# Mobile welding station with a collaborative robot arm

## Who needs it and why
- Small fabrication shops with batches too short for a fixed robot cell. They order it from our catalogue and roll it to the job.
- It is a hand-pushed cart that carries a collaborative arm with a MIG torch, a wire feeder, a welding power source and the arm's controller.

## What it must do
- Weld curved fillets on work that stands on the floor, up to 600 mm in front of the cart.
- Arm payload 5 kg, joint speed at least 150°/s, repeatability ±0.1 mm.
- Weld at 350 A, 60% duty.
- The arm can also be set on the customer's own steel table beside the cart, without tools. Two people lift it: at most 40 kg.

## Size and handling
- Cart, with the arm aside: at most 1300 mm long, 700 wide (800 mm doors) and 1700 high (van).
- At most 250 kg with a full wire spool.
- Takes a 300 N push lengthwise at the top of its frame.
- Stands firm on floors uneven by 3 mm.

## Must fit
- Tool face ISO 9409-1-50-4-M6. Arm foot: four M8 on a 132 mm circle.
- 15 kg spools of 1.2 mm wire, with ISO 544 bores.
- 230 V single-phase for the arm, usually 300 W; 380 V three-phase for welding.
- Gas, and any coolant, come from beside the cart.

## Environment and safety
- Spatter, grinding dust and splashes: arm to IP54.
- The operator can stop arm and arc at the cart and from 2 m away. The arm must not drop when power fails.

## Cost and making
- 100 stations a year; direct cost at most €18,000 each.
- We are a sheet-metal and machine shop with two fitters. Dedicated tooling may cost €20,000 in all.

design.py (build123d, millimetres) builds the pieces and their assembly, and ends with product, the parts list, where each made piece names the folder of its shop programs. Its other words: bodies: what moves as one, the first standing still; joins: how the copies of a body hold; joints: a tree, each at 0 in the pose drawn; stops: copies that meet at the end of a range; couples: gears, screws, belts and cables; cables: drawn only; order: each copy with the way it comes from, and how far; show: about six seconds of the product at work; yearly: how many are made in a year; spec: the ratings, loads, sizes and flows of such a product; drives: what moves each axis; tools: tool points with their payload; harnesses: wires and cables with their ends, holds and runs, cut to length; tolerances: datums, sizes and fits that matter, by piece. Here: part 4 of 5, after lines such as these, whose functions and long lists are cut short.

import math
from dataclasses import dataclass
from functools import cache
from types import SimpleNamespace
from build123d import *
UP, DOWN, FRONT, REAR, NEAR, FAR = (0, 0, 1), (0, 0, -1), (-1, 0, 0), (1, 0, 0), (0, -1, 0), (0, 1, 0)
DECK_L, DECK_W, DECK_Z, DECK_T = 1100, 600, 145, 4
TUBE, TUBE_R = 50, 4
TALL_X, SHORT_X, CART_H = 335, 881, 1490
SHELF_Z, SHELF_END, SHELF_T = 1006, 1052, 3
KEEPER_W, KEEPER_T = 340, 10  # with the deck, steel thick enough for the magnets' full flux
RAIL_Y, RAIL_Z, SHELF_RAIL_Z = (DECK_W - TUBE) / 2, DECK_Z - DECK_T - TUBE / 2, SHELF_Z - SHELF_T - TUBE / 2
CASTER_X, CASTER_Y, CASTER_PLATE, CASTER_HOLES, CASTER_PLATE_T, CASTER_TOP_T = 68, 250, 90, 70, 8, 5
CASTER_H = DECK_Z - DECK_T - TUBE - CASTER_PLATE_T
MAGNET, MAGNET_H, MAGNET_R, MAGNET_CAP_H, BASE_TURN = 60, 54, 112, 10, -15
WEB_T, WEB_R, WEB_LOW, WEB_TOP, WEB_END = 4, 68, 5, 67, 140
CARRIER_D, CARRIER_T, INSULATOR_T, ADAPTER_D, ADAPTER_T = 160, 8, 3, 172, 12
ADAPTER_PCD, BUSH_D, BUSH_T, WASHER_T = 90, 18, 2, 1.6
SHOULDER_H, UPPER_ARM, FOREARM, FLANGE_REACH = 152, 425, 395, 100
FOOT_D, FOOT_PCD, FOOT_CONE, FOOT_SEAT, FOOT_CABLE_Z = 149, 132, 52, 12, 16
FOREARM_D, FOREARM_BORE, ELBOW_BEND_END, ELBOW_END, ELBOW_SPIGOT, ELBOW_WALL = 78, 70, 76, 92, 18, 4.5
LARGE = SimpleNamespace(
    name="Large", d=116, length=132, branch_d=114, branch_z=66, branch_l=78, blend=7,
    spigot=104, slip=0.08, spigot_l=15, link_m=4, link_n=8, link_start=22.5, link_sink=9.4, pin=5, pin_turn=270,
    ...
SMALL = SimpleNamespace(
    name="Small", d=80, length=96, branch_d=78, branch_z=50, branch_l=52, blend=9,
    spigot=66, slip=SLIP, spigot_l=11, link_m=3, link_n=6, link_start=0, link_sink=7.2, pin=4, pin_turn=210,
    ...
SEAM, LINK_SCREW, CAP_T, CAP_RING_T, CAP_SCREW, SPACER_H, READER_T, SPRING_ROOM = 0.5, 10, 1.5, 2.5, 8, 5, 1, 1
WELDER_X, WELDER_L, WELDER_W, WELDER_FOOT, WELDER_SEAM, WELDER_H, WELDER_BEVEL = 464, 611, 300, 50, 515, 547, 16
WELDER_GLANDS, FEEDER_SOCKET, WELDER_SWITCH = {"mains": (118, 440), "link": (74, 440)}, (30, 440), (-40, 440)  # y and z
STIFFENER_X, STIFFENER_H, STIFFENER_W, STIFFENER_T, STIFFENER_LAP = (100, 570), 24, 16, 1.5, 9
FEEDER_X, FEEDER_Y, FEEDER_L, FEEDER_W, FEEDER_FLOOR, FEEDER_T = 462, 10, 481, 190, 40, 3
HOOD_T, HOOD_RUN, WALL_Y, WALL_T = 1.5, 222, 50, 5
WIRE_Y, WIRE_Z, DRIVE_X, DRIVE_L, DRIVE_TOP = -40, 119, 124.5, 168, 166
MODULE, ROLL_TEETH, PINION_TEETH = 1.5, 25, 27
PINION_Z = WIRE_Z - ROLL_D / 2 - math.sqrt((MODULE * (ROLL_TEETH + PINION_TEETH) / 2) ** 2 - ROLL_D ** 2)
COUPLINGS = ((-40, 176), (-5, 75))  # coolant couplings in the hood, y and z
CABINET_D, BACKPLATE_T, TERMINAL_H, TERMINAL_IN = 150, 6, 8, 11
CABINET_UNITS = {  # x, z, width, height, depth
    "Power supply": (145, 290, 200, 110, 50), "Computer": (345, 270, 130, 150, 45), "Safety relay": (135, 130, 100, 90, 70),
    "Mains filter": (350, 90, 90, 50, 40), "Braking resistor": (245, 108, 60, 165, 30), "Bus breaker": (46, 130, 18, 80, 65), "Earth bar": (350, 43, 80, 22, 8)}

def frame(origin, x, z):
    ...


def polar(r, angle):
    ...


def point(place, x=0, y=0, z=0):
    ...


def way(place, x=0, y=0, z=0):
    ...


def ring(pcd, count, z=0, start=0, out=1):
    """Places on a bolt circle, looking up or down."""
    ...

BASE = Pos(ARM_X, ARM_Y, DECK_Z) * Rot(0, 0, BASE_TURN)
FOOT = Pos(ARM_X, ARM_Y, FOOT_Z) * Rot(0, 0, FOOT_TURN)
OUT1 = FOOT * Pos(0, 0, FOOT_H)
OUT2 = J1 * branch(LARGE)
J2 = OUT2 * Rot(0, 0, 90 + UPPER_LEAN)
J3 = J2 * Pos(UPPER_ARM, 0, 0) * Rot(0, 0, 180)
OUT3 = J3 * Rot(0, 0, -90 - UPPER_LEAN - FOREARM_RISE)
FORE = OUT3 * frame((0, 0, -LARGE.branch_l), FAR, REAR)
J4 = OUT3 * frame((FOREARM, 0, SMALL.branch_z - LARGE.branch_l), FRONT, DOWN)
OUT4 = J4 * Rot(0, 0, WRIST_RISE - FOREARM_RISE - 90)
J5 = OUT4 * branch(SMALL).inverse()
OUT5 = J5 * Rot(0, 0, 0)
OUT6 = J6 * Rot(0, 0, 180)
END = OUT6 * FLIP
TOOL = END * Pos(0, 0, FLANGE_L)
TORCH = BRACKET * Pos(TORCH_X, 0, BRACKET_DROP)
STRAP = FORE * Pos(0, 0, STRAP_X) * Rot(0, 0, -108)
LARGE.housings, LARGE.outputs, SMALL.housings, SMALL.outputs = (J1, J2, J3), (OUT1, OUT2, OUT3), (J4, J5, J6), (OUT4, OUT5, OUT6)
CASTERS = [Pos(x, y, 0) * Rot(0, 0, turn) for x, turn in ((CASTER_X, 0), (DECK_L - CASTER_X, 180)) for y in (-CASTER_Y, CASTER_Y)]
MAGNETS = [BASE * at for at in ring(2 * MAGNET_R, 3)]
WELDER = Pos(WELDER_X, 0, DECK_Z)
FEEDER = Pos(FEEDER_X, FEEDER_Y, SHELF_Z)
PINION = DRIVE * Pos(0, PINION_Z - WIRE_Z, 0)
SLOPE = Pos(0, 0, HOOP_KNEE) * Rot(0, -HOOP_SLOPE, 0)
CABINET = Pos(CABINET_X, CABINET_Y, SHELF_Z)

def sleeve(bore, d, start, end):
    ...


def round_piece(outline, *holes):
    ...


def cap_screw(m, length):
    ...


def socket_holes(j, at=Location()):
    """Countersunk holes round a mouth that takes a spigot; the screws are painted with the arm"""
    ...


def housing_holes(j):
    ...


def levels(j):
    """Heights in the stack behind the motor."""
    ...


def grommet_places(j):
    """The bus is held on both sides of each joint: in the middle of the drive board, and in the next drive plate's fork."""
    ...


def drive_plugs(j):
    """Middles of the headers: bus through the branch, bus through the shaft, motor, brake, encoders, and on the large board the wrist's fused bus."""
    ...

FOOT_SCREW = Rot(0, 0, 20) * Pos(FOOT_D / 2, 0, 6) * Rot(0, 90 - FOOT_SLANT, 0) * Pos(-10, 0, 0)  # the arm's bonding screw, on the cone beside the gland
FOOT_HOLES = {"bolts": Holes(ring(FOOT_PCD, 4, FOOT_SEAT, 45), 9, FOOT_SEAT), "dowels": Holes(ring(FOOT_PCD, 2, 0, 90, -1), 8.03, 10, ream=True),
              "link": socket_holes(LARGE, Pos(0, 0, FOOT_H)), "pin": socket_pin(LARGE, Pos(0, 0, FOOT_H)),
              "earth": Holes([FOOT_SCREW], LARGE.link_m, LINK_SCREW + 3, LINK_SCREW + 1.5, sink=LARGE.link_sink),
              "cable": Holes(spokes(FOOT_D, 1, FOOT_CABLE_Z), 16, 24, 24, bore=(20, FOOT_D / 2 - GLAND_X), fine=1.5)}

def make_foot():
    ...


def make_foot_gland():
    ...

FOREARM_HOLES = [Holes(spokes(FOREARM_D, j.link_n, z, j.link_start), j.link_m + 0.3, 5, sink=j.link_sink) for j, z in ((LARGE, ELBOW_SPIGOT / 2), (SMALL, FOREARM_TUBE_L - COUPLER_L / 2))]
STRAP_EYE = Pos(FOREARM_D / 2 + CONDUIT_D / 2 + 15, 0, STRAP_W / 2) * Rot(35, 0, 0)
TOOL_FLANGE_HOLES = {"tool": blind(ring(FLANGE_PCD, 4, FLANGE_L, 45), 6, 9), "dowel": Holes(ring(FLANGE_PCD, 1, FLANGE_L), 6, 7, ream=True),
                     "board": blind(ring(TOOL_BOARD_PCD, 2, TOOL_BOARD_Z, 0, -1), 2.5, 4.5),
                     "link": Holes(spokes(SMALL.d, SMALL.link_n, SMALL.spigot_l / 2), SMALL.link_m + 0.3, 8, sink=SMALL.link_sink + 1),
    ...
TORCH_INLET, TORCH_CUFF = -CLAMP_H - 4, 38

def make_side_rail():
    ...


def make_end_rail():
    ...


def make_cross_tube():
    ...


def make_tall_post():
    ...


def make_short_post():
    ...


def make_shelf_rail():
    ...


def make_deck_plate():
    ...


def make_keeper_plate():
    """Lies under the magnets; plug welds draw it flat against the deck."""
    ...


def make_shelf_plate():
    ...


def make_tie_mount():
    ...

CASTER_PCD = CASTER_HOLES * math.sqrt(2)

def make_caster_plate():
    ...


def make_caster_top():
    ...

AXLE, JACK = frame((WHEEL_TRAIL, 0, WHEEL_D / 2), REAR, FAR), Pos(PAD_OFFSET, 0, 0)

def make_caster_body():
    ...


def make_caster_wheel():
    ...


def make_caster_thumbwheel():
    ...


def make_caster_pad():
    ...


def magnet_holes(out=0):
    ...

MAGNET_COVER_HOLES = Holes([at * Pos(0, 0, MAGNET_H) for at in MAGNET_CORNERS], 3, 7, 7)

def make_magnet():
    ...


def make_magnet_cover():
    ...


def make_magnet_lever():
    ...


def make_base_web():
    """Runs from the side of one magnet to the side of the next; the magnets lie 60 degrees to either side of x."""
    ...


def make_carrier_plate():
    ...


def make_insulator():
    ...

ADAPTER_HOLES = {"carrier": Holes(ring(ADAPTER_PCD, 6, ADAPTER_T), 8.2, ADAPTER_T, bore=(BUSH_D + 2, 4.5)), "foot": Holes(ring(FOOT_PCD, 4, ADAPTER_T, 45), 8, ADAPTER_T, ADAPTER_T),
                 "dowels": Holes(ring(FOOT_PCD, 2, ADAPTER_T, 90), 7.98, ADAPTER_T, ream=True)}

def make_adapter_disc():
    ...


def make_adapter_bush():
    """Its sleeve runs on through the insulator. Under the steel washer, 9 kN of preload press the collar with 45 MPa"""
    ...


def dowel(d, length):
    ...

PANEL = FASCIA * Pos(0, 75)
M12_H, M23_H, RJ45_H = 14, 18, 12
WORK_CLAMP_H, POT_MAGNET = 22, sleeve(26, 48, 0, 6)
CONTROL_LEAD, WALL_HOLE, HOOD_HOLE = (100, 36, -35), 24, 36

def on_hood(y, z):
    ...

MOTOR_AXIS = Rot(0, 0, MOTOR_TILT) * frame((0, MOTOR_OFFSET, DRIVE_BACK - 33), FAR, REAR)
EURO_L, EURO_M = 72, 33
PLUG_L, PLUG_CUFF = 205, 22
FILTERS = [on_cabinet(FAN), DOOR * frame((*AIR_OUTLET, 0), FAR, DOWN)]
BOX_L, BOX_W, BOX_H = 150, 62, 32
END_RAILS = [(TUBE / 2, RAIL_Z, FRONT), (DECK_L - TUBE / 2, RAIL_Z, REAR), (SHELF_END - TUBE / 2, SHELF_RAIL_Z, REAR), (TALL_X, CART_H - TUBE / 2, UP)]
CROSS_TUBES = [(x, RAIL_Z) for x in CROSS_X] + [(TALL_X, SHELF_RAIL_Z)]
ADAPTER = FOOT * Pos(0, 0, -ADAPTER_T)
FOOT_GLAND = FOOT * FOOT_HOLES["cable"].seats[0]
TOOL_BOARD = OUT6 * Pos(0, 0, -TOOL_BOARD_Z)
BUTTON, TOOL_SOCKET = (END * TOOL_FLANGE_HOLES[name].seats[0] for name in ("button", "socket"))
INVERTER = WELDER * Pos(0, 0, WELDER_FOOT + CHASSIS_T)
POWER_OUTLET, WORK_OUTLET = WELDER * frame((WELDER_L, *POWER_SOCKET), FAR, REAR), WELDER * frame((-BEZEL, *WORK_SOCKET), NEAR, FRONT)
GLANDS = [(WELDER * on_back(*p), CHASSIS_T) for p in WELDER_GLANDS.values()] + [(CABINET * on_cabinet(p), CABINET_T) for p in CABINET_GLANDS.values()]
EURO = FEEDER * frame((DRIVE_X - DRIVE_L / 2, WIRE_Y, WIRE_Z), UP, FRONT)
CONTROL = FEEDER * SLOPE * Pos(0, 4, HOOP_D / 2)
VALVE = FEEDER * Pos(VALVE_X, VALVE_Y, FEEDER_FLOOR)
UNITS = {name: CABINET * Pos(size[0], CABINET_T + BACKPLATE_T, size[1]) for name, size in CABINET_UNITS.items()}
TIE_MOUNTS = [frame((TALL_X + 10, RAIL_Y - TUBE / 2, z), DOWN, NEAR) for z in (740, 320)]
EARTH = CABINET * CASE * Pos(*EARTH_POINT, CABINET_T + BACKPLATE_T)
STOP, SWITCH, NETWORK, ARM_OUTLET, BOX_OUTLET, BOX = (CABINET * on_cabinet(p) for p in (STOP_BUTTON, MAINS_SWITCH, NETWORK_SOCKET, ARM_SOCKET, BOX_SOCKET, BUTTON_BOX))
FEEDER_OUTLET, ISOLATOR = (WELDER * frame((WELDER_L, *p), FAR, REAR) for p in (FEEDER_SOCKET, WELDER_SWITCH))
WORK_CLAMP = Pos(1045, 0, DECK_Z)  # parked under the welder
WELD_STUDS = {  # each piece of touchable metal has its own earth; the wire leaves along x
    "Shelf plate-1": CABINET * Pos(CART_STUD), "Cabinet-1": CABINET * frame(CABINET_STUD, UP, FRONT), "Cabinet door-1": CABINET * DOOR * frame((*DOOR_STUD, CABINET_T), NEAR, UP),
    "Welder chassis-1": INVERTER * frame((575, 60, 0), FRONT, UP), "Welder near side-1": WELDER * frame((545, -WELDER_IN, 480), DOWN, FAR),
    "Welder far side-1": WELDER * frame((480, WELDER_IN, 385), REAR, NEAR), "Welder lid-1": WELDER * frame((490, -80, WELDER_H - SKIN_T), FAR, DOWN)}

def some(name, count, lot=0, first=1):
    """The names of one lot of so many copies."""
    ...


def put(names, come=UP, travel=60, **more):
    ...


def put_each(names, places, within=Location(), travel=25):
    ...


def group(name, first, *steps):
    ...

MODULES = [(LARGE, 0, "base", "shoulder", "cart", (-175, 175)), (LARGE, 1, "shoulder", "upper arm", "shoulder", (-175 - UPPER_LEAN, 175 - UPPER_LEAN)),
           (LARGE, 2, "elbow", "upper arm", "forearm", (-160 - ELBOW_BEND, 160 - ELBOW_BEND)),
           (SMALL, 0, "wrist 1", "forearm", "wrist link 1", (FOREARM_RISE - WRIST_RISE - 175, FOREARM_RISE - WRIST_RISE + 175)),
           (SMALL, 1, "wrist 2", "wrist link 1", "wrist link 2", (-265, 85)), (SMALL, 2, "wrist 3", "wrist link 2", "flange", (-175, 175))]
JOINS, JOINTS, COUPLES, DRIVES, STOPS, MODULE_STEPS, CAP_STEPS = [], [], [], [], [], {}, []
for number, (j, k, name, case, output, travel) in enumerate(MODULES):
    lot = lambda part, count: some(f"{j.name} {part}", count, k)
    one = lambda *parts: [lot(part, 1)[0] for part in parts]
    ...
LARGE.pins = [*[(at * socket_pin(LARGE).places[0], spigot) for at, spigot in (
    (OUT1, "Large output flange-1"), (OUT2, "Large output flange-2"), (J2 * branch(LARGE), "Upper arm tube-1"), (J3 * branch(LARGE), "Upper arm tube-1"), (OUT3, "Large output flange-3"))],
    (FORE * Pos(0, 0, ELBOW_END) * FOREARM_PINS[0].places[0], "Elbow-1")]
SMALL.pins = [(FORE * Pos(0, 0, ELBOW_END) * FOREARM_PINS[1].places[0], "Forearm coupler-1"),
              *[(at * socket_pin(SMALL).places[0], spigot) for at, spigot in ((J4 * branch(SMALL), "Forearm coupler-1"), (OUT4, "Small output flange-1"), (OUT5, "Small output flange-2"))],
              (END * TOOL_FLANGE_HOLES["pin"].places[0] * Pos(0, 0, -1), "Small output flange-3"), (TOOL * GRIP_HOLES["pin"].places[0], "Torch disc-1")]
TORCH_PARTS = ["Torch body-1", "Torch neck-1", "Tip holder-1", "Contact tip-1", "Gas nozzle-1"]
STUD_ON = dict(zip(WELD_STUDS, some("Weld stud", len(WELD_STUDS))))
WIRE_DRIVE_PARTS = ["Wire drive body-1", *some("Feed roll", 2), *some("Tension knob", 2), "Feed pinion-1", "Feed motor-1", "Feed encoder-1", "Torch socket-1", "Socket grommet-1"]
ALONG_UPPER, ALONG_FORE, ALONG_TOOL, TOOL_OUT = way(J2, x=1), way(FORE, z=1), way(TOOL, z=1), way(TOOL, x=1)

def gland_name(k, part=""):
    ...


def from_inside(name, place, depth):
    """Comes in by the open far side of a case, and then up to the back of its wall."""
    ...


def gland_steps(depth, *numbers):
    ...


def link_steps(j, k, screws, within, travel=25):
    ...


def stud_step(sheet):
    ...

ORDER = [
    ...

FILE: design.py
    group("welder", "Welder chassis-1", stud_step("Welder chassis-1"), put("Welder back-1", REAR), put("Welder front-1", FRONT), put("Welder brow-1"), put("Welder fascia-1", FRONT),
          put("Welder panel-1", way(PANEL, z=1), 30), put(some("Panel screw", 2), way(PANEL, z=1), 20),
          put("Work socket-1", FRONT, 40), from_inside("Socket nut-2", WORK_OUTLET, 80), put("Power socket-1", REAR, 40), from_inside("Socket nut-1", POWER_OUTLET, 50), *gland_steps(50, 0, 1),
          put("Cable socket-2", REAR, 20), from_inside("Cable socket nut-2", FEEDER_OUTLET, 50), from_inside("Welder switch-1", ISOLATOR, 50), put("Welder switch knob-1", REAR, 20),
          put(some("Welder foot", 4), DOWN), put(some("Welder foot screw", 4)), {"put": ["Inverter-1"], "path": [[0, 0, 15], [-20, 0, 0], [0, 0, 500]]}, put(some("Inverter screw", 4), DOWN, 20),
          put("@welder lid"), put(some("Lid screw", 4), UP, 20), put(some("Welder handle", 2)),
          *[{"put": [name], "path": [[0, 0, -drop], [shift, 60 * side, 0]]} for k, (drop, shift) in enumerate(((190, 30), (65, 0))) for name, side in zip(some("Handle screw", 2, k), (-1, 1))],
          {"put": ["@welder far side"], "path": [[0, 0, -STIFFENER_LAP - 1], [0, 60, 0]]}, put(some("Side screw", 7, 1), FAR, 20),
          {"put": ["@welder near side"], "path": [[0, 0, -STIFFENER_LAP - 1], [0, -60, 0]]}, put(some("Side screw", 7), NEAR, 20)),
    put("@welder", REAR, 750), put(some("Anchor screw", 4), DOWN, 20), put("Weld plug-1", REAR, 30), put("Weld plug-2", FRONT, 30), put(["Work clamp-1", "Work clamp magnet-1"], REAR, 80),

    group("controller", "Cabinet-1", put(some("Cabinet corner", 4), FAR, 160), put("Cabinet frame-1", FAR, 20), stud_step("Cabinet-1"),
          {"put": ["Backplate-1"], "path": [[0, 110, 0], [5, 0, 0], [0, 60, 0]]}, put(some("Backplate screw", 4) + some("Mount plug", 4), NEAR, 20),
          put("Earth stud-1", FAR, 160), put([f"{name}-1" for name in CABINET_UNITS], FAR, 160), put(some("Unit screw", 2 * len(CABINET_UNITS)), FAR, 160),
          put("Filter fan-1", REAR), put(some("Filter screw", 4), REAR, 20), put(["Mains switch-1", "Network socket-1"], REAR, 50), put(some("Switch nut", 2, first=2), FRONT, 40),
          put(["Emergency stop button-1", "Box socket-1"], FRONT, 50), put("Switch nut-1", REAR, 45), put("Box socket nut-1", REAR, 12), put("Cable socket-1", DOWN, 20), put("Cable socket nut-1", UP, 15), *gland_steps(20, 2, 3)),
    put("@controller"), *[{"put": some("Cabinet bolt", 2, k), "path": [[0, 0, 27], [8 * side, 0, 0], [0, 200, 0]]} for k, side in enumerate((1, -1))], {"put": some("Cabinet nut", 4), "path": [[0, 0, -70], [0, 200, 0]]},
    put(["Button box-1", "Button box magnet-1"], FRONT, 40),
    group("door", "Cabinet door-1", stud_step("Cabinet door-1"), put("Door seal-1", NEAR, 30), put("Outlet filter-1", FAR, 30), put(some("Filter screw", 4, 1), FAR, 20)),

    group("wire drive", WIRE_DRIVE_PARTS, put(some("Feed roll", 2, 1)), put(["Front pressure arm-1", "Rear pressure arm-1"], NEAR),
          put(some("Roll knob", 2) + some("Roll keeper", 2), NEAR), put("Wire drive cover-1", NEAR)),
    group("feeder", "Feeder hoop-1", put("Feeder base-1", REAR, 80), put("Feeder wall-1", REAR, 80), put("Feeder hood-1", (-1, 0, 1), 30),
          put(some("Tube plug", 2), REAR, 15), put(some("Feeder foot", 4), DOWN), put(some("Feeder foot screw", 4), UP, 20), put(some("Hose coupling", 2), FRONT, 20), put(some("Coupling nut", 2), REAR, 20),
          {"put": ["Feeder control-1"], "path": [[0, 0, -20], [0, -160, 0]]}, put(some("Control screw", 2), way(SLOPE, z=1), 20),
          put("Drive insulator-1", UP, 10), {"put": ["@wire drive"], "path": [[60, 0, 0], [0, -200, 0]]}, put("Wall grommet-1", FAR, 20),
          put(some("Insulating bush", 2), DOWN, 10), put(some("Wire drive screw", 2), DOWN, 20), put("Gas valve-1", UP, 20), put(some("Valve screw", 2), DOWN, 20),
          put(["Spool spindle-1", "Spool hub-1"], NEAR), put(some("Spindle screw", 3), FAR, 20), put(["Spool-1", "Wire pack-1"], NEAR, 130), put("Spool nut-1", NEAR, 30)),
    put("@feeder"), {"put": some("Anchor screw", 4, 1), "path": [[0, 0, -70], [600, 0, 0]]}, put("Torch plug-1", FRONT, 30),

    *[group(f"magnet {k}", [f"Magnet{part}-{k}" for part in ("", " cover", " lever")], put(some("Magnet cover screw", 4, k - 1), UP, 40)) for k in (1, 2, 3)],
    group("magnetic base", "Carrier plate-1", put(some("Base web", 3), DOWN), *[put(f"@magnet {k}", way(at, x=1), 80) for k, at in enumerate(MAGNETS, 1)],
          *[step for k, at in enumerate(MAGNETS) for step in put_each(some("Magnet screw", 4, k), magnet_holes().places, at, 15)],
          put("Insulator-1"), put("Adapter disc-1"), put(some("Adapter bush", 6)), put(some("Adapter washer", 6)), put(some("Adapter screw", 6)), put(some("Foot dowel", 2)),
          put("Foot-1"), put(some("Foot bolt", 4)), put("Foot gland-1", way(FOOT_GLAND, z=1), 25), put("Bonding screw-1", way(FOOT * FOOT_SCREW, z=1), 20)),
    put("@magnetic base"),
    *MODULE_STEPS["base"], put("@base module"), *link_steps(LARGE, 0, socket_holes(LARGE).places, OUT1),
    *MODULE_STEPS["shoulder"], put("@shoulder module", NEAR), *link_steps(LARGE, 1, socket_holes(LARGE).places, OUT2),
    put("Upper arm tube-1", ALONG_UPPER), *link_steps(LARGE, 2, housing_holes(LARGE)["link"].places, J2),
    *MODULE_STEPS["elbow"], put("@elbow module", ALONG_UPPER), *link_steps(LARGE, 3, housing_holes(LARGE)["link"].places, J3),
    {"put": some("Seam band", 2), "in_place": "opened"},  # stretched over the tube's collars beforehand, and now slid over the screws
    *MODULE_STEPS["wrist 1"],
    group("forearm", "Elbow-1", put("Forearm tube-1", ALONG_FORE), *link_steps(LARGE, 5, FOREARM_HOLES[0].places, FORE),
          put("Forearm coupler-1", ALONG_FORE), *link_steps(SMALL, 0, FOREARM_HOLES[1].places, FORE)),
    put("@forearm", FAR), *link_steps(LARGE, 4, socket_holes(LARGE).places, OUT3),
    put("@wrist 1 module", ALONG_FORE), *link_steps(SMALL, 1, housing_holes(SMALL)["link"].places, J4),
    *MODULE_STEPS["wrist 2"], put("@wrist 2 module", NEAR), *link_steps(SMALL, 2, socket_holes(SMALL).places, OUT4),
    *MODULE_STEPS["wrist 3"], put("@wrist 3 module", way(J5, z=-1)), *link_steps(SMALL, 3, socket_holes(SMALL).places, OUT5, 15),
    group("end module", "Tool flange-1", {"put": ["Light ring-1"], "in_place": "opened"}, put("Guide button-1", way(BUTTON, z=1), 25), put("Tool socket-1", way(TOOL_SOCKET, z=1), 25),
          put("Tool board-1", way(OUT6, z=1)), put(some("Tool board screw", 2), way(OUT6, z=1))),
    put("@end module", ALONG_TOOL), *link_steps(SMALL, 4, TOOL_FLANGE_HOLES["link"].places, END), *CAP_STEPS,

    put("Tool dowel-1", ALONG_TOOL), put("Torch spacer-1", ALONG_TOOL), put("Torch disc-1", ALONG_TOOL), *link_steps(SMALL, 5, [], TOOL), put(some("Spacer bolt", 4), ALONG_TOOL, 150), put(some("Torch dowel", 2), ALONG_TOOL),
    group("torch holder", "Torch bracket-1", put(some("Torch dowel", 2, 1), TOOL_OUT), put("Clamp saddle-1", TOOL_OUT), put("Torch dowel-5", TOOL_OUT), put(some("Saddle screw", 4), way(TOOL, x=-1), 30)),
    put("@torch holder", ALONG_TOOL), put(some("Bracket screw", 4), ALONG_TOOL), put(TORCH_PARTS, TOOL_OUT), put("Clamp cap-1", TOOL_OUT), put(some("Clamp screw", 2), TOOL_OUT),
    {"put": ["Conduit strap-1"], "in_place": "wound"}, put("Conduit holder-1", way(STRAP, x=1), 20), put("Conduit holder lid-1", way(STRAP, x=1), 20),
    put("@door", FAR), *[put([f"Hinge leaf-{k}", f"Hinge arm-{k}"], REAR) for k in (1, 2)], put(some("Hinge screw", 4), REAR, 15), put(some("Hinge screw", 4, 1) + some("Door screw", 2), FAR, 15)]


# Rails: 230 V through fuse (10 A), filter and switch to the power supply; 48 V through the breaker (13 A) and the safety relay's contactors to the motor bridges, on two cores a pole,
#   11 A without end and 20 A for seconds (the computer keeps the sum of the drives within that); a 6 A fuse on the elbow's board before the wrist's thinner wires;
#   SAFE48 from the relay's own contacts and 2.5 A fuse to all brakes, gate drivers and logic, and to the tool board; 24 V 3 A for computer, relay and fan;
#   12 V and 3.3 V made on each drive board; 24 V 1.5 A made on the tool board, with a 2 A fuse before the tool socket;
#   380 V 21 A at 60% duty through the main switch on the welder's back and the inverter's own breaker; the inverter's 24 V feed the wire feeder.
# The chopper burns 690 W at 52 V in the braking resistor; two large joints that brake at their peak return 610 W.
# Each joint's motor, brake and two encoders plug into its own drive board. The bus runs from board to board through the hollow shafts as loose, fine-stranded wires
#   (CANH and CANL twisted as a pair), laid straight with the joint at the middle of its range and gripped by a grommet on each side of it.
# Either stop button opens both channels of the safety relay, until the box's reset key is pressed. That cuts the 48 V and SAFE48. No coasting motor can feed SAFE48,
#   so the gate drivers fall off and the brakes close by their springs. The relay's two enabling contacts, wired straight to the inverter, end arc and wire feed.
# The robot is programmed by hand-guiding and from a browser at the network socket, and started from the button box.
# Cart, cabinet, door, the welder's welded frame, its sides and its lid are earthed by a stud of their own. Arm and wire drive are insulated from them.
# Guide button and tool socket plug into the tool board; feed motor, its encoder and the gas valve into the feeder control.

def end(on, by, place, at, out, row=None, **more):
    return {"on": on, "by": by, "at": point(place, *at), "out": way(place, *out), **({"row": way(place, *row)} if row else {}), **more}


def points(place, *spots):
    return [point(place, *p) for p in spots]


def gland_hold(k):
    return {"by": gland_name(k), "at": point(GLANDS[k][0], z=12), "along": way(GLANDS[k][0], z=1)}


def wires(nets, size, first="a", last="b"):
    """One wire for each (net, colour, amps), from pin to like pin."""
    return [[net, f"{first}.{k}", f"{last}.{k}", f"{size} {colour}", amps] for k, (net, colour, amps) in enumerate(nets, 1)]


def cable(kind, d, nets=(), first="a", last="b"):
    return {"kind": kind, "d": d, "from": first, "to": last, **({"cores": [[net, str(k), str(k), colour, amps] for k, (net, colour, amps) in enumerate(nets, 1)]} if nets else {})}


def lead(name, after, a, b, path=(), cover=None, **content):
    """A harness of one run."""
    run = ["a", CUT_LENGTHS.get(name, 0), *path, "b"]
    return {"name": name, **({"after": after} if after else {}), "ends": {"a": a, "b": b}, "runs": [{"via": run, "cover": cover} if cover else run], **content}


def coil(centre, first, last, start, turns, lean=(0, 0)):
    """Points of a cable laid in rings, from the first to the last (half length, half width, height)."""
    count = round(abs(turns) * 8)
    rings = [([a + (b - a) * k / count for a, b in zip(first, last)], polar(1, start + 360 * turns * k / count)) for k in range(count + 1)]
    return [point(Pos(centre), a * c, b * s, z + lean[0] * a * c + lean[1] * b * s) for (a, b, z), (c, s) in rings]


def power_nets(amps):
    return [("+48V", "red", amps), ("GND", "black", amps)]


def bus_nets(amps, safe, plus="+48V"):
    return [(plus, "red", amps / 2)] * 2 + [("GND", "black", (amps + safe) / 2)] * 2 + [("CANH", "yellow", 0.05), ("CANL", "green", 0.05), ("SAFE48", "orange", safe)]


def bus_wires(nets, size, first="a", last="b"):
    return wires(nets, f"{size} PTFE flex", first, last)[:4] + wires(nets, "AWG22 PTFE flex", first, last)[4:]


def header(number, ref, **more):
    j, k = MODULES[number][:2]
    return {"board": f"{j.name} drive board-{k + 1}", "ref": ref, **more}


def bus_hold(number, where):
    j, k = MODULES[number][:2]
    name, at = f"{j.name} {where} grommet-{k + 1}", j.housings[k] * grommet_places(j)[where]
    return {"by": name, "at": point(at, z=-0.8), "along": way(at, z=1), "after": name}


def through_shaft(number, ref="J2"):
    """From a header over to the grommet in the middle of the drive board, and down the cable tube."""
    j, k = MODULES[number][:2]
    return [point(j.housings[k], drive_plugs(j)[ref][0] / 2, 1, j.length - 1), "shaft", *points(j.housings[k], (0, 0, j.stack[0]), (0, 0, 4 - j.spigot_l))]


def through_branch(number, hold="branch"):
    """From the branch up the channel to the grommet in the drive plate's fork, and over to the header."""
    j, k = MODULES[number][:2]
    return [point(j.housings[k], j.room / 2, 0, j.branch_z + j.channel / 2), hold, point(j.housings[k], (j.fork_x + drive_plugs(j)["J1"][0]) / 2, 0, j.length - 1)]


def chain(name, *stations, cover=None):
    """A run through named stations, with the points between them."""
    run, names = [], [s for s in stations if isinstance(s, str)]
    for s in stations:
        run += [list(s)] if not isinstance(s, str) else [s] if s == names[-1] else [s, CUT_LENGTHS.get(f"{name}, {s} to {names[names.index(s) + 1]}", 0)]
    return {"via": run, "cover": cover} if cover else run


def bus(name, after, a, b, holds, stations, cores, sleeved=False):
    """Where no joint twists them, the wires between the two holds lie in a sleeve."""
    stations = ["a", *stations, "b"]
    first, last = (stations.index(hold) for hold in holds) if sleeved else (0, 0)
    runs = [chain(name, *stations[:first + 1]), chain(name, *stations[first:last + 1], cover="braid")] if sleeved else []
    return {"name": name, "after": after, "ends": {"a": a, "b": b}, "holds": holds, "runs": [*runs, chain(name, *stations[last:])], "wires": cores}


CUT_LENGTHS = {
    **{f"{name.capitalize()} {what}": length for j, _, name, *_ in MODULES for what, length in zip(("motor", "brake", "encoders"), (112, 55, 65) if j is LARGE else (80, 50, 50))},
    "Bus to shoulder, a to branch": 46, "Bus to shoulder, branch to shaft": 180, "Bus to shoulder, shaft to b": 38, "Bus to elbow, a to shoulder": 46, "Bus to elbow, shoulder to elbow": 400,
    "Bus to elbow, elbow to b": 46, "Bus to wrist 1, a to shaft": 55, "Bus to wrist 1, shaft to branch": 560, "Bus to wrist 1, branch to b": 34, "Bus to wrist 2, a to shaft": 27,
    "Bus to wrist 2, shaft to branch": 125, "Bus to wrist 2, branch to b": 34, "Bus to wrist 3, a to shaft": 27, "Bus to wrist 3, shaft to branch": 125, "Bus to wrist 3, branch to b": 34,
    "Bus to tool, a to shaft": 27, "Bus to tool, shaft to b": 110, "Guide button": 35, "Tool socket": 38, "Filter to switch": 80, "Switch to supply": 235, "Supply earth": 280,
    "Supply to breaker": 125, "Supply to computer": 105, "Supply to relay": 110, "Backplate earth": 215, "Cabinet door earth": 240, "Cabinet earth": 125, "Shelf plate earth": 90,
    "Breaker to contactors": 71, "Fan": 255, "Relay to computer": 170, "Braking resistor": 130, "Stop button": 250, "Network": 195, "Box socket, socket to fork": 185, "Box socket, fork to relay": 70,
    "Box socket, fork to computer": 345, "Button box": 2800, "Arm socket, socket to fork": 65, "Arm socket, fork to relay": 70, "Arm socket, fork to computer": 345,
    "Controller mains, wall to gland": 1240, "Controller mains, gland to strip": 37, "Controller mains, strip to filter": 105, "Controller mains, strip to earth": 125,
    "Arm cable, upper tie to lower tie": 432, "Arm cable, lower tie to deck": 410, "Arm cable, deck to inlet": 4500, "Arm cable, inlet to foot": 27, "Arm cable, cabinet to upper tie": 215,
    "Arm cable, foot to shaft": 210, "Arm cable, shaft to drive": 38, "Power stud": 195, "Work lead": 3180, "Work stud": 220, "Welder chassis earth": 95, "Welder far side earth": 230,
    "Welder lid earth": 180, "Welder link, cabinet to side": 3600, "Welder link, side to welder": 375, "Welder link, welder to inverter": 98, "Welder link, computer to strip": 165,
    "Welder link, relay to strip": 310, "Welder link, strip to cabinet": 37, "Welder mains, gland to wall": 565, "Welder mains, strip to gland": 30, "Welder mains, strip to switch": 260,
    "Welder mains, strip to earth": 110, "Welder near side earth": 240, "Welder panel": 170, "Switch to inverter": 200, "Feeder bundle, plug to sleeve": 460, "Feeder bundle, bottle to sleeve": 515,
    "Feeder bundle, sleeve to lid": 660, "Feeder bundle, lid to tie": 2010, "Feeder bundle, tie to lug": 545, "Feeder bundle, tie to control": 440, "Feeder bundle, tie to valve": 240,
    "Feeder bundle, welder to sleeve": 380, "Feeder socket": 80, "Feed encoder": 85, "Feed motor": 85, "Gas hose": 325, "Gas valve": 350, "Coolant flow": 1830, "Coolant return": 1860,
    "Torch cable, plug to torch": 2720, "Torch coolant flow": 98, "Torch coolant return": 99}
WORLD = Location()
HARNESSES = []
for number, (j, k, name, *_) in enumerate(MODULES):
    at, z, over, plugs, name = j.housings[k], levels(j), j.length - 3, drive_plugs(j), name.capitalize()
    after, side, part = f"Board screw-{3 * number + 3}", j.board_flat + 4, lambda piece: f"{j.name} {piece}-{k + 1}"
    size, amps = ("AWG16 PTFE", 10) if j is LARGE else ("AWG24 PTFE", 2)
    HARNESSES += [
        lead(f"{name} motor", after, end(part("stator"), "lead", at, (j.lead_x, -4, j.stack[1] + j.winding), UP, FAR), header(number, "J3"),
             points(at, (side, -8, z.brake_top), (side, -0.2 * j.board_d, z.board + 6), (0.1 * j.board_d, -0.3 * j.board_d, over)),
             wires=wires([("U", "brown", amps), ("V", "grey", amps), ("W", "blue", amps)], size)),
        lead(f"{name} brake", after, end(part("brake"), "lead", at, (*polar(j.brake / 2, 22), z.brake_top - 4), REAR, FAR), header(number, "J4"),
             points(at, (side + 2, 0.15 * j.board_d, z.board), (side - 3, plugs["J4"][1] - 1, z.board + 15)), wires=wires([("SAFE48", "red", 0.15), ("BRAKE", "white", 0.15)], "AWG26 PTFE")),
        lead(f"{name} encoders", after, end(part("encoder reader"), "lead", at, (j.board_flat, 0.23 * j.board_d, z.reader + READER_T / 2), REAR, FAR), header(number, "J5"),
             points(at, (side, 0.25 * j.board_d, z.board + 3), (0.2 * j.board_d, 0.32 * j.board_d, z.board + 12), (4, plugs["J5"][1] - 2, z.board + 16)),
             wires=wires([("+3V3", "red", 0.03), ("GND", "black", 0.03), ("SCK", "yellow", 0.01), ("MISO", "green", 0.01), ("CS_MOTOR", "blue", 0.01), ("CS_JOINT", "white", 0.01)], "AWG28 PTFE"))]

THREADED = {"fitted_in_place": True}  # the crimped contacts pass the shaft, then go into their housing
FOREARM_WAY = points(OUT3, (8, 0, -45), (45, 0, -72), (ELBOW_END + 20, 0, -LARGE.branch_l), (FOREARM - SMALL.branch_l - 10, 0, -LARGE.branch_l))
HARNESSES += [
    bus("Bus to shoulder", "@shoulder module", header(0, "J1"), header(1, "J2", **THREADED), {"branch": bus_hold(0, "branch"), "shaft": bus_hold(1, "shaft")},
        (through_shaft(1) + through_branch(0))[::-1], bus_wires(bus_nets(10, 1.7), "AWG18")),
    bus("Bus to elbow", "@elbow module", header(1, "J1"), header(2, "J1", **THREADED), {"shoulder": bus_hold(1, "branch"), "elbow": bus_hold(2, "branch")},
        [*through_branch(1, "shoulder")[::-1], *points(J2, (80, 0, LARGE.branch_z), (UPPER_ARM - 80, 0, LARGE.branch_z)), *through_branch(2, "elbow")], bus_wires(bus_nets(8, 1.5), "AWG18"), sleeved=True),
    bus("Bus to wrist 1", "@wrist 1 module", header(2, "J6", **THREADED), header(3, "J1"), {"shaft": bus_hold(2, "shaft"), "branch": bus_hold(3, "branch")},
        through_shaft(2, "J6") + FOREARM_WAY + through_branch(3), bus_wires(bus_nets(4.7, 1.3, "WRIST>+48V"), "AWG22")),
    *[bus(f"Bus to wrist {number - 2}", f"@wrist {number - 2} module", header(number - 1, "J2", **THREADED), header(number, "J1"), {"shaft": bus_hold(number - 1, "shaft"), "branch": bus_hold(number, "branch")},
          through_shaft(number - 1) + through_branch(number), bus_wires(bus_nets(amps, safe), "AWG22")) for number, amps, safe in ((4, 3.2, 1.2), (5, 1.6, 1))],
    bus("Bus to tool", "Tool board screw-2", header(5, "J2", after="@end module", **THREADED), {"board": "Tool board-1", "ref": "J1"}, {"shaft": bus_hold(5, "shaft")}, through_shaft(5),
        [[net, f"a.{pin}", f"b.{k}", f"AWG24 PTFE flex {colour}", amps] for k, (net, pin, colour, amps) in enumerate(
            (("SAFE48", 7, "orange", 0.9), ("GND", 3, "black", 0.9), ("CANH", 5, "yellow", 0.05), ("CANL", 6, "green", 0.05)), 1)]),
    lead("Guide button", "Tool board screw-2", end("Guide button-1", "lead", BUTTON, (0, 0, -16), DOWN, FAR), {"board": "Tool board-1", "ref": "J2"}, points(TOOL_BOARD, (-1, 6, -7), (-3, 1, 0)),
         wires=wires([("GUIDE", "white", 0.01), ("GND", "black", 0.01)], "AWG28 PTFE")),
    lead("Tool socket", "Tool board screw-2", end("Tool socket-1", "lead", TOOL_SOCKET, (0, 0, -16), DOWN, FAR), {"board": "Tool board-1", "ref": "J3", **THREADED}, points(TOOL_BOARD, (1, -6, -7), (2, -1, 0)),
         wires=wires([("TOOL24", "red", 1.5), ("GND", "black", 1.5), ("DO0", "blue", 0.1), ("DO1", "grey", 0.1), ("DI0", "yellow", 0.01), ("DI1", "green", 0.01)], "AWG26 PTFE"))]


def terminal(unit, x, upper=False):
    _, _, _, h, depth = CABINET_UNITS[unit]
    return end(f"{unit}-1", "ferrule", UNITS[unit], (x, depth + TERMINAL_H, (h / 2 - TERMINAL_IN) * (1 if upper else -1)), FAR, REAR, pitch=6)


def switch_terminal(z):
    return end("Mains switch-1", "ferrule", SWITCH, (z, 0, -36), DOWN, NEAR, pitch=7)


def earth_strap(sheet, after, source, path=(), size="1.5 mm2"):
    return lead(f"{sheet[:-2]} earth", after, source, end(STUD_ON[sheet], "ring M4", WELD_STUDS[sheet], (0, 0, 6), REAR, UP), path, wires=wires([("PE", "green-yellow", 0)], size))


def stripped(place, at, along):
    return {"by": "strip", "at": point(place, *at), "along": way(place, *along)}


def open_end(at, out):
    return {"by": "open", "at": list(at), "out": list(out)}


def tie(on, at, along):
    return {"tie": on, "at": list(at), "along": list(along)}


MAINS, SUPPLY_24 = [("L", "brown", 3), ("N", "blue", 3), ("PE", "green-yellow", 0)], [("+24V", "red", 1), ("GND", "black", 1)]
ARM_NETS, FITTED_OUT = bus_nets(11, 1.8), "Gland nut-3"
BOX_NETS = [(net, colour, 0.05) for net, colour in zip(("BOX_STOP1", "BOX_STOP2", "BOX_STOP3", "BOX_STOP4", "+24V", "RESET", "START", "HOLD"), ("white", "brown", "green", "yellow", "grey", "pink", "blue", "red"))]
HARNESSES += [
    lead("Filter to switch", FITTED_OUT, terminal("Mains filter", 10, True), switch_terminal(-5), wires=wires(MAINS[:2], "1.5 mm2")),
    lead("Switch to supply", FITTED_OUT, switch_terminal(5), terminal("Power supply", 86), points(CABINET, (310, 75, 170)), "twisted", wires=wires(MAINS[:2], "1.5 mm2")),
    lead("Supply earth", FITTED_OUT, terminal("Earth bar", -30), terminal("Power supply", 72), points(CABINET, (290, 60, 60), (260, 80, 180)), wires=wires(MAINS[2:], "1.5 mm2")),
    lead("Backplate earth", FITTED_OUT, terminal("Earth bar", -6), end("Earth stud-1", "ring M4", EARTH, (0, 0, 6), FRONT, UP), points(CABINET, (330, 70, 60), (325, 65, 125)), wires=wires(MAINS[2:], "1.5 mm2")),
    earth_strap("Cabinet-1", FITTED_OUT, terminal("Earth bar", 30), points(CABINET, (410, 55, 55), (430, 48, 82))), earth_strap("Shelf plate-1", "Cabinet nut-4", terminal("Earth bar", -18)),
    earth_strap("Cabinet door-1", "Cabinet nut-4", terminal("Earth bar", 6), points(CABINET, (350, 80, 22), (345, 125, 30), (385, 135, 50))),
    lead("Supply to breaker", FITTED_OUT, terminal("Power supply", -80), terminal("Bus breaker", 0, True), wires=wires(power_nets(12.8), "2.5 mm2")),
    lead("Breaker to contactors", FITTED_OUT, terminal("Bus breaker", 0), terminal("Safety relay", -40), wires=wires(power_nets(12.8), "2.5 mm2")),
    lead("Supply to relay", FITTED_OUT, terminal("Power supply", 10), terminal("Safety relay", 21, True), wires=wires(SUPPLY_24, "0.5 mm2")),
    lead("Supply to computer", FITTED_OUT, terminal("Power supply", 75, True), terminal("Computer", -45, True), wires=wires(SUPPLY_24, "0.5 mm2")),
    lead("Fan", FITTED_OUT, terminal("Power supply", 55, True), end("Filter fan-1", "lead", CABINET * FILTERS[0], (40, -36, -35), DOWN, FAR), points(CABINET, (260, 118, 325)), "twisted",
         wires=wires([("+24V", "red", 0.2), ("GND", "black", 0.2)], "0.5 mm2")),
    lead("Relay to computer", FITTED_OUT, terminal("Safety relay", 38, True), terminal("Computer", -52), points(CABINET, (235, 115, 185)), "twisted",
         wires=wires([("ENABLE", "white", 0.05), ("STATUS", "grey", 0.05)], "0.5 mm2")),
    lead("Braking resistor", FITTED_OUT, terminal("Safety relay", 38), terminal("Braking resistor", 0), wires=wires([("+48V", "red", 4), ("CHOPPER", "white", 4)], "1.5 mm2")),
    lead("Stop button", FITTED_OUT, terminal("Safety relay", 0, True), end("Emergency stop button-1", "ferrule", STOP, (0, 0, -40), DOWN, FAR, pitch=4), points(CABINET, (130, 120, 215), (110, 110, 310)), "black spiral",
         wires=wires([(f"STOP{k}", colour, 0.05) for k, colour in enumerate(("yellow", "orange", "white", "grey"), 1)], "0.5 mm2")),
    lead("Network", FITTED_OUT, end("Computer-1", "RJ45", UNITS["Computer"], (10, CABINET_UNITS["Computer"][4], 0), FAR, REAR), end("Network socket-1", "RJ45", NETWORK, (0, 0, -10), DOWN, FAR),
         points(CABINET, (355, 118, 235), (365, 118, 175)), cables=[cable("Cat6 patch cable", 5.5)]),
    {"name": "Box socket", "after": FITTED_OUT, "ends": {"socket": end("Box socket-1", "lead", BOX_OUTLET, (0, 0, -10), DOWN, FAR), "relay": terminal("Safety relay", -30, True), "computer": terminal("Computer", -16)},
     "holds": {"fork": {"at": point(CABINET, 75, 122, 120), "along": list(UP)}},
     "runs": [chain("Box socket", "socket", point(CABINET, 60, 60, 48), point(CABINET, 75, 125, 70), "fork"), chain("Box socket", "fork", "relay"),
              chain("Box socket", "fork", *points(CABINET, (110, 118, 195), (290, 105, 215)), "computer")],
     "wires": wires(BOX_NETS[:6], "AWG24", "socket", "relay") + [[net, f"socket.{k + 6}", f"computer.{k}", f"AWG24 {colour}", amps] for k, (net, colour, amps) in enumerate(BOX_NETS[6:], 1)]},
    lead("Button box", "Button box-1", end("Button box-1", "mould", BOX, (-BOX_L / 2, 0, 6), FRONT), end("Box socket-1", "M12 8", BOX_OUTLET, (0, 0, M12_H), UP, exit=list(UP)),
         points(BOX, *coil((0, 0, 0), (112, 50, 4), (112, 50, 40), 160, -4.7), (-70, -42, 42)), cables=[cable("8x0.25 cable", 6.3, BOX_NETS)]),  # wound round the parked box
    {"name": "Arm socket", "after": FITTED_OUT, "ends": {"socket": end("Cable socket-1", "solder", ARM_OUTLET, (0, 0, -10), DOWN, REAR, pitch=2.6), "relay": terminal("Safety relay", -16), "computer": terminal("Computer", -34)},
     "holds": {"fork": {"at": point(CABINET, 85, 115, 50), "along": list(REAR)}},
     "runs": [chain("Arm socket", "socket", "fork"), chain("Arm socket", "fork", "relay"), chain("Arm socket", "fork", *points(CABINET, (180, 130, 55), (290, 110, 130)), "computer", cover="twisted")],
     "wires": [[net, f"socket.{k}", pin, f"AWG18 PTFE {colour}", amps] for k, ((net, colour, amps), pin) in enumerate(
         zip(ARM_NETS, ("relay.1", "relay.2", "relay.3", "relay.4", "computer.1", "computer.2", "relay.5")), 1)]},
    {"name": "Controller mains", "after": "Cabinet nut-4",
     "ends": {"wall": open_end((880, 230, DECK_Z + 5), REAR), "strip": stripped(GLANDS[2][0], (0, 0, -25), DOWN), "filter": terminal("Mains filter", 10), "earth": terminal("Earth bar", 18)},
     "holds": {"gland": gland_hold(2)},
     "runs": [chain("Controller mains", "wall", (985, 235, 165), (975, 255, 260), (920, 275, 450), (914, 275, 820), (945, 275, 925), (1030, 268, 932), (1078, 258, 978), (1045, 245, 1028), (940, 232, 1040), "gland"),
              chain("Controller mains", "gland", "strip"), chain("Controller mains", "strip", "filter", cover="sleeve"),
              chain("Controller mains", "strip", "earth")],
     "cables": [{**cable("3x1.5 cable", 8.5, MAINS, "wall", "strip")}], "wires": [*wires(MAINS[:2], "1.5 mm2", "strip", "filter"), ["PE", "strip.3", "earth.1", "1.5 mm2 green-yellow"]]},
    # Spare cable lies on deck and welder by its own weight
    {"name": "Arm cable", "after": "@base module",
     "ends": {"cabinet": end("Cable socket-1", "M23 7", ARM_OUTLET, (0, 0, M23_H), UP, keyed="the coding of its insert"), "foot": stripped(FOOT_GLAND, (0, 0, -25), DOWN), "drive": header(0, "J2", **THREADED)},
     "holds": {"shaft": bus_hold(0, "shaft"), "upper tie": tie("Tie mount-1", point(TIE_MOUNTS[0], z=9.7), DOWN), "lower tie": tie("Tie mount-2", point(TIE_MOUNTS[1], z=9.7), DOWN),
               "deck": {"by": "tape", "on": "Deck plate-1", "at": [420, -40, DECK_Z + 4.7], "along": list(NEAR)}, "inlet": {"by": "Foot gland-1", "at": point(FOOT_GLAND, z=2), "along": way(FOOT_GLAND, z=-1)}},
     "runs": [chain("Arm cable", "cabinet", (390, 230, 840), "upper tie", "lower tie"),
              chain("Arm cable", "lower tie", (352, 236, 215), (392, 170, 156), (412, 70, 151), "deck", (415, -110, 150), (372, -190, 160),
                    (368, -260, 150), (430, -296, 150), (500, -280, 150), *coil((590, -228, DECK_Z), (88, 62, 5), (92, 66, 15), -90, 1),
                    *coil((575, -228, DECK_Z), (150, 92, 22), (82, 58, 52), -45, 4.375, (0, 0.15)), (480, -158, 175), (390, -150, 152), (308, -135, 151), (251, -115, 171), (228, -105, 222), "inlet"),
              chain("Arm cable", "inlet", "foot", point(FOOT, 5, 0, 45), *through_shaft(0)[::-1], "drive")],
     "cables": [cable("7x1 screened twisted-pair cable", 9.4, ARM_NETS, "cabinet", "foot")], "wires": bus_wires(ARM_NETS, "AWG18", "foot", "drive")}]


def inverter_terminal(spot, pitch=5):
    return end("Inverter-1", "ferrule", WELDER, (520, *spot), REAR, FAR, pitch=pitch)


def isolator_terminal(side):
    return end("Welder switch-1", "ferrule", ISOLATOR, (0, 27 * side, -28), (0, side, 0), REAR, pitch=13)


# 350 A at 60% duty heat a lead as 270 A without end do. Open ends go on to the mains, the gas bottle and the cooler
WELD_PLUS, WELD_MINUS, WELD_LEAD = [("WELD+", "black", 270)], [("WELD-", "black", 270)], "95 mm2 silicone"
LID_Z, BUNDLE_Y, WELDER_FITTED = DECK_Z + WELDER_H, FEEDER_Y + WALL_Y + WALL_T + 20, "Inverter screw-4"
LINK_NETS = [("+24V", "red", 0.1), ("GND", "black", 0.1), ("CANH", "yellow", 0.05), ("CANL", "green", 0.05)]
FEEDER_NETS, PHASES = [("+24V", "red", 4), ("GND", "black", 4), *LINK_NETS[2:]], [("L1", "brown", 16.5), ("L2", "black", 16.5), ("L3", "grey", 16.5)]
ENABLE_NETS = [(f"WELD_ENABLE{k}", colour, 0.05) for k, colour in enumerate(("white", "brown", "grey", "pink"), 1)]
HARNESSES += [
    lead("Power stud", WELDER_FITTED, end("Inverter-1", "ring M10", INVERTER, (420, -55, 60), REAR, NEAR), end("Power socket-1", "ring M10", POWER_OUTLET, (0, 0, -18), REAR, DOWN), points(INVERTER, (545, -45, 72)),
         wires=wires(WELD_PLUS, WELD_LEAD)),
    lead("Work stud", WELDER_FITTED, end("Inverter-1", "ring M10", INVERTER, (190, 75, 60), FRONT, FAR), end("Work socket-1", "ring M10", WORK_OUTLET, (0, 0, -18), REAR, DOWN), points(INVERTER, (50, 35, 55)),
         wires=wires(WELD_MINUS, WELD_LEAD)),
    lead("Welder panel", WELDER_FITTED, end("Inverter-1", "Micro-Fit 2x2", INVERTER, (170, 13, 355), FRONT, UP), end("Welder panel-1", "lead", WELDER * PANEL, (0, 0, -16), DOWN, REAR), wires=wires(LINK_NETS, "AWG22")),
    {"name": "Welder mains", "after": WELDER_FITTED, "holds": {"gland": gland_hold(0)},
     "ends": {"wall": open_end((940, 200, DECK_Z + 6), REAR), "strip": stripped(GLANDS[0][0], (0, 0, -18), DOWN), "switch": isolator_terminal(-1), "earth": inverter_terminal(WELDER_GLANDS["mains"])},
     "runs": [chain("Welder mains", "strip", "gland"), chain("Welder mains", "gland", (1138, 150, 555), (1100, 200, 440), (1050, 200, 250), (1015, 200, 162), "wall"),
              chain("Welder mains", "strip", *points(WELDER, (562, 112, 405), (575, 50, 372), (583, -15, 362)), "switch"), chain("Welder mains", "strip", "earth")],
     "cables": [cable("4x4 cable", 11.5, [*PHASES, MAINS[2]], "wall", "strip")], "wires": [*wires(PHASES, "4 mm2", "strip", "switch"), ["PE", "strip.4", "earth.1", "4 mm2 green-yellow"]]},
    lead("Switch to inverter", WELDER_FITTED, isolator_terminal(1), end("Inverter-1", "ferrule", INVERTER, (495, 60, 400), UP, FAR, pitch=13), points(WELDER, (540, 10, 520)), wires=wires(PHASES, "4 mm2")),
    lead("Feeder socket", WELDER_FITTED, inverter_terminal(FEEDER_SOCKET), end("Cable socket-2", "solder", FEEDER_OUTLET, (0, 0, -10), DOWN, REAR, pitch=4), wires=wires(FEEDER_NETS, "1 mm2")),
    *[earth_strap(sheet, WELDER_FITTED, end("Inverter-1", "ring M4", INVERTER, at, out, stud), size="4 mm2") for sheet, at, out, stud in (
        ("Welder chassis-1", (470, 80, 12), REAR, UP), ("Welder near side-1", (545, -3, 385), DOWN, NEAR), ("Welder far side-1", (500, 3, 338), REAR, FAR), ("Welder lid-1", (490, -3, 388), UP, NEAR))],

    lead("Work lead", None, end("Weld plug-2", "mould", WORK_OUTLET, (24, 0, 25), REAR), end("Work clamp-1", "ring M10", WORK_CLAMP, (0, 0, WORK_CLAMP_H), FRONT, UP),
         [[422, 10, 225], [460, -35, 165], [560, -50, 155], [660, -100, 155], *coil((778, 0, DECK_Z), (172, 138, 10), (106, 72, 10), -90, 3), [850, -52, 174], [930, -12, 176]], wires=wires(WELD_MINUS, WELD_LEAD)),
    {"name": "Welder link", "after": "Cabinet nut-4",
     "ends": {"strip": stripped(GLANDS[3][0], (0, 0, -25), DOWN), "computer": terminal("Computer", 10), "relay": terminal("Safety relay", 14), "inverter": {**inverter_terminal(WELDER_GLANDS["link"]), "after": WELDER_FITTED}},
     "holds": {"cabinet": gland_hold(3), "side": {"by": "tape", "on": "Welder near side-1", "at": point(WELDER, WELDER_L - 60, -WELDER_W / 2 - 4.3, 432), "along": [1, 0, -0.5]}, "welder": {**gland_hold(1), "after": WELDER_FITTED}},
     "runs": [chain("Welder link", "computer", "strip", cover="twisted"), chain("Welder link", "relay", point(CABINET, 230, 125, 95), "strip", cover="sleeve"), chain("Welder link", "strip", "cabinet"),
              chain("Welder link", "cabinet", (945, 228, 1070), (1040, 225, 1028), (1085, 220, 950), (1070, 200, 860), (1010, 140, 822), *coil((915, -10, 822), (90, 85, 12), (120, 110, -10), 90, 4.375, (-0.25, 0.1)),
                    (905, -160, 735), (945, -158, 630), "side", (1085, -150, 550), (1100, -60, 535), (1110, -10, 530), (1140, 40, 550), "welder"),
              chain("Welder link", "welder", "inverter")],
     "cables": [cable("7x0.5 screened twisted-pair cable", 8, LINK_NETS[1:] + ENABLE_NETS, "strip", "inverter")],
     "wires": wires(LINK_NETS[1:], "0.5 mm2", "strip", "computer") + [[net, f"strip.{k + 3}", f"relay.{k}", f"0.5 mm2 {colour}", amps] for k, (net, colour, amps) in enumerate(ENABLE_NETS, 1)]},
    {"name": "Feeder bundle", "after": "Torch plug-1",
     "ends": {"plug": end("Weld plug-1", "mould", POWER_OUTLET, (24, 0, 25), REAR), "welder": end("Cable socket-2", "M23 7", FEEDER_OUTLET, (0, 0, M23_H), UP, exit=list(DOWN), keyed="the coding of its insert"),
              "bottle": open_end((900, 175, DECK_Z + 4), REAR),
              "lug": end("Torch socket-1", "ring M10", EURO, (26, 0, 22), FAR, REAR), "control": end("Feeder control-1", "ferrule", CONTROL, CONTROL_LEAD, FAR, REAR, pitch=3.5, after="Control screw-2"), "valve": end("Gas valve-1", "fitting", VALVE, (26, 0, 14), REAR)},
     "holds": {"sleeve": {"at": [1010, 178, 560], "along": [-0.4, 0, 1]}, "lid": {"by": "tape", "on": "Welder lid-1", "at": [552, -10, LID_Z + 20], "along": list(NEAR)},
               "tie": tie("Feeder wall-1", (FEEDER_X + FEEDER_L - 18, BUNDLE_Y, SHELF_Z + 98), FRONT)},
     "runs": [chain("Feeder bundle", "plug", (1098, 40, 295), (1090, 150, 380), (1045, 178, 475), "sleeve"), chain("Feeder bundle", "welder", (1120, 60, 465), (1110, 130, 445), (1060, 175, 480), "sleeve"),
              chain("Feeder bundle", "bottle", (1010, 175, 165), (1050, 172, 300), (1045, 168, 450), "sleeve"),
              chain("Feeder bundle", "sleeve", (960, 176, 660), (870, 150, 714), (750, 135, 714), (610, 105, 713), "lid", *coil((770, 0, LID_Z), (220, 140, 21), (215, 135, 24), 225, 0.375), (915, 105, 750),
                      *coil((810, 0, LID_Z), (165, 130, 80), (170, 120, 66), 100, 0.6), (1010, 20, 785), (1065, 60, 815), (1100, 75, 885), (1108, 80, 969), (1082, 82, 1040), (1010, BUNDLE_Y, 1094), "tie", cover="conduit 29"),
              chain("Feeder bundle", "tie", (750, BUNDLE_Y, 1135), (530, BUNDLE_Y, 1150), (482, 40, 1155), "lug"), chain("Feeder bundle", "tie", (760, BUNDLE_Y + 12, 1150), (620, BUNDLE_Y + 16, 1240), "control"),
              chain("Feeder bundle", "tie", (850, 80, 1085), (822, 40, 1062), (815, -15, 1060), "valve")],
     "wires": wires(WELD_PLUS, WELD_LEAD, "plug", "lug"),
     "cables": [cable("4x1.5 screened twisted-pair cable", 8.5, FEEDER_NETS, "welder", "control"), cable("PU hose 6x4", 6, (), "bottle", "valve")]},
    lead("Feed motor", "Valve screw-2", end("Feed motor-1", "lead", PINION * MOTOR_AXIS, (31, 0, 75), REAR, FAR), end("Feeder control-1", "Mini-Fit 2", CONTROL, (70, 15, -62), DOWN, FAR), wires=wires([("M+", "red", 3.5), ("M-", "black", 3.5)], "AWG18")),
    lead("Feed encoder", "Valve screw-2", end("Feed encoder-1", "lead", PINION * MOTOR_AXIS, (54, 0, 131), DOWN, FAR), end("Feeder control-1", "JST XH 4", CONTROL, (110, 15, -62), DOWN, FAR),
         wires=wires([("+5V", "red", 0.03), ("GND", "black", 0.03), ("A", "white", 0.01), ("B", "green", 0.01)], "AWG24")),
    lead("Gas valve", "Valve screw-2", end("Gas valve-1", "lead", VALVE, (0, 12, 28), FAR, REAR), end("Feeder control-1", "JST XH 2", CONTROL, (90, -20, -62), DOWN, FAR),
         points(FEEDER, (270, -5, 44), (200, -10, 50), (180, -12, 120), (140, -15, 190)), wires=wires([("+24V", "black", 0.2), ("VALVE", "black", 0.2)], "AWG22")),
    lead("Gas hose", "Valve screw-2", end("Gas valve-1", "fitting", VALVE, (-26, 0, 14), FRONT), end("Torch socket-1", "fitting", EURO, (-18, 0, 22), FRONT), points(FEEDER, (215, -5, 45), (124, 5, 44), (45, -5, 48)),
         cables=[cable("PU hose 6x4", 6)])]

COOLANT = [FEEDER * on_hood(*p) for p in COUPLINGS]  # the hoses go on to a cooler beside the cart
for k, (name, colour, out, path) in enumerate((
        ("return", "red", (1, 0, -2), [(494, 5, 1182), (494, 70, 1178), (545, 108, 1160), (700, 110, 1115), (925, 112, 1100), (1030, 112, 1065), (1100, 108, 1000), (1128, 45, 920), (1095, 25, 850), (1030, 70, 830), (985, 150, 790)]),
        ("flow", "blue", (-1, 0.6, -2), [(492, 35, 1079), (494, 70, 1075), (540, 98, 1064), (700, 92, 1052), (930, 85, 1052), (1020, 50, 1035), (1100, 25, 1000), (1135, 15, 920), (1100, 10, 838), (1025, 58, 822), (970, 150, 790)]))):
    coupling, side, hose, y = f"Hose coupling-{k + 1}", Vector(*out[:2]).normalized() * 19, [cable(f"{colour} PU hose 8x5", 8)], 213 + 9 * k
    HARNESSES += [
        lead(f"Coolant {name}", "Torch plug-1", end(coupling, "fitting", COOLANT[k], (0, 0, -14), DOWN), open_end((700, y, DECK_Z + 5), REAR), points(WORLD, *path, (930, y, 690), (860, y, 400), (820, y, 190)), cables=hose),
        lead(f"Torch coolant {name}", "Torch plug-1", end(coupling, "fitting", COOLANT[k], (0, 0, 34), UP), end("Torch plug-1", "fitting", EURO, (side.X, side.Y, EURO_L + 98), out), cables=hose)]

# Current, gas, coolant and the wire liner in one lead, 3 m long; its conduit slides through the eye of the strap
HARNESSES.append(
    {"name": "Torch cable", "after": "Conduit holder-1", "ends": {"plug": end("Torch plug-1", "mould", EURO, (0, 0, EURO_L + PLUG_L - PLUG_CUFF), UP), "torch": end("Torch body-1", "mould", TORCH, (0, 0, TORCH_INLET), DOWN)},
     "runs": [chain("Torch cable", "plug", (165, -45, 1100), (145, -80, 1010), (170, -105, 915), (212, -115, 825), (250, -115, 600), (285, -105, 380), (305, -70, 275), (312, 0, 250),
                      (298, 70, 285), (268, 95, 370), (228, 98, 475), (182, 92, 655), (135, 90, 750), *points(STRAP * STRAP_EYE, (0, 0, -50), (0, 0, 0), (0, 0, 40)), (-50, 10, 900), (-110, -60, 908), (-180, -118, 905), (-250, -158, 893),
                      (-330, -178, 868), (-412, -175, 828), (-474, -150, 773), (-513, -118, 700), "torch", cover="conduit 24")],
     "wires": wires([("WELD+", "black", 135)] * 2, "35 mm2 silicone", "plug", "torch"), "cables": [cable(f"black {what}", 5, (), "plug", "torch") for what in ("PU hose 5x3", "PU hose 5x3", "PU hose 5x3", "liner hose 5x2")]})

def copies(piece, places, within=(Location(),)):
    return [piece.moved(at * local) for at in places for local in within]


def roll_turn(x, y):
    """Turns a feed roll so that its teeth mesh with the pinion's, or with those of the roll below."""
    if y > 0:
        return 180 + 180 / ROLL_TEETH - roll_turn(x, -y) + 180
    toward = math.degrees(math.atan2(y - PINION_Z + WIRE_Z, x))
    return toward + 180 + 180 / ROLL_TEETH + toward * PINION_TEETH / ROLL_TEETH


if __name__ == "__main__":
    assembly = Compound(children=[
        Pos(0, 0, DECK_Z - DECK_T) * make_deck_plate(),  # Deck plate-1
        Pos(0, 0, DECK_Z - DECK_T - KEEPER_T) * make_keeper_plate(),  # Keeper plate-1
        *copies(make_side_rail(), [frame((0, s * RAIL_Y, RAIL_Z), (0, s, 0), REAR) for s in (-1, 1)]),  # Side rail
        *copies(make_end_rail(), [frame((x, -DECK_W / 2, z), out, FAR) for x, z, out in END_RAILS]),  # End rail
        *copies(make_cross_tube(), [frame((x, TUBE - DECK_W / 2, z), REAR, FAR) for x, z in CROSS_TUBES]),  # Cross tube
        *copies(make_tall_post(), [frame((TALL_X, s * RAIL_Y, DECK_Z), (0, s, 0), UP) for s in (-1, 1)]),  # Tall post
        *copies(make_short_post(), [Pos(SHORT_X, s * RAIL_Y, DECK_Z) for s in (-1, 1)]),  # Short post
        *copies(make_shelf_rail(), [frame((TALL_X + TUBE / 2, s * RAIL_Y, SHELF_RAIL_Z), (0, s, 0), REAR) for s in (-1, 1)]),  # Shelf rail
        Pos(0, 0, SHELF_Z - SHELF_T) * make_shelf_plate(),  # Shelf plate-1
        *copies(make_tie_mount(), TIE_MOUNTS),  # Tie mount
        *copies(make_caster_plate(), CASTERS, [Pos(0, 0, CASTER_H)]),  # Caster plate
        *copies(make_caster_top(), CASTERS),  # Caster top
        *copies(make_caster_body(), CASTERS),  # Caster body
        *copies(make_caster_wheel(), CASTERS, [AXLE]),  # Caster wheel
        *copies(make_caster_thumbwheel(), CASTERS, [JACK]),  # Caster thumbwheel
        *copies(make_caster_pad(), CASTERS, [JACK]),  # Caster pad
        *copies(cap_screw(6, 12), CASTERS, ring(CASTER_PCD, 4, CASTER_H - CASTER_TOP_T, 45, -1)),  # Caster screw

        *copies(make_base_web(), [BASE], ring(0, 3, 0, 60)),  # Base web
        *copies(make_magnet(), MAGNETS),  # Magnet
        *copies(make_magnet_cover(), MAGNETS, [Pos(0, 0, MAGNET_H)]),  # Magnet cover
        *copies(make_magnet_lever(), MAGNETS, [Pos(0, 0, MAGNET_H)]),  # Magnet lever
        *copies(cap_screw(3, 12), MAGNETS, [at * Pos(0, 0, MAGNET_CAP_H - 3) for at in MAGNET_COVER_HOLES.places]),  # Magnet cover screw
        *copies(cap_screw(6, 12), MAGNETS, magnet_holes(WEB_T).places),  # Magnet screw
        ADAPTER * Pos(0, 0, -INSULATOR_T - CARRIER_T) * make_carrier_plate(),  # Carrier plate-1
        ADAPTER * Pos(0, 0, -INSULATOR_T) * make_insulator(),  # Insulator-1
        ADAPTER * make_adapter_disc(),  # Adapter disc-1
        *copies(make_adapter_bush(), [ADAPTER], ADAPTER_HOLES["carrier"].seats),  # Adapter bush
        *copies(round_piece(sleeve(6.4, BUSH_D, 0, WASHER_T)), [ADAPTER * Pos(0, 0, BUSH_T)], ADAPTER_HOLES["carrier"].seats),  # Adapter washer
        *copies(cap_screw(6, 22), [ADAPTER * Pos(0, 0, BUSH_T + WASHER_T)], ADAPTER_HOLES["carrier"].seats),  # Adapter screw
        *copies(dowel(8, 16), [FOOT], ring(FOOT_PCD, 2, -9, 90)),  # Foot dowel
        FOOT * make_foot(),  # Foot-1
        *copies(cap_screw(8, 22), [FOOT], FOOT_HOLES["bolts"].seats),  # Foot bolt
        FOOT_GLAND * make_foot_gland(),  # Foot gland-1
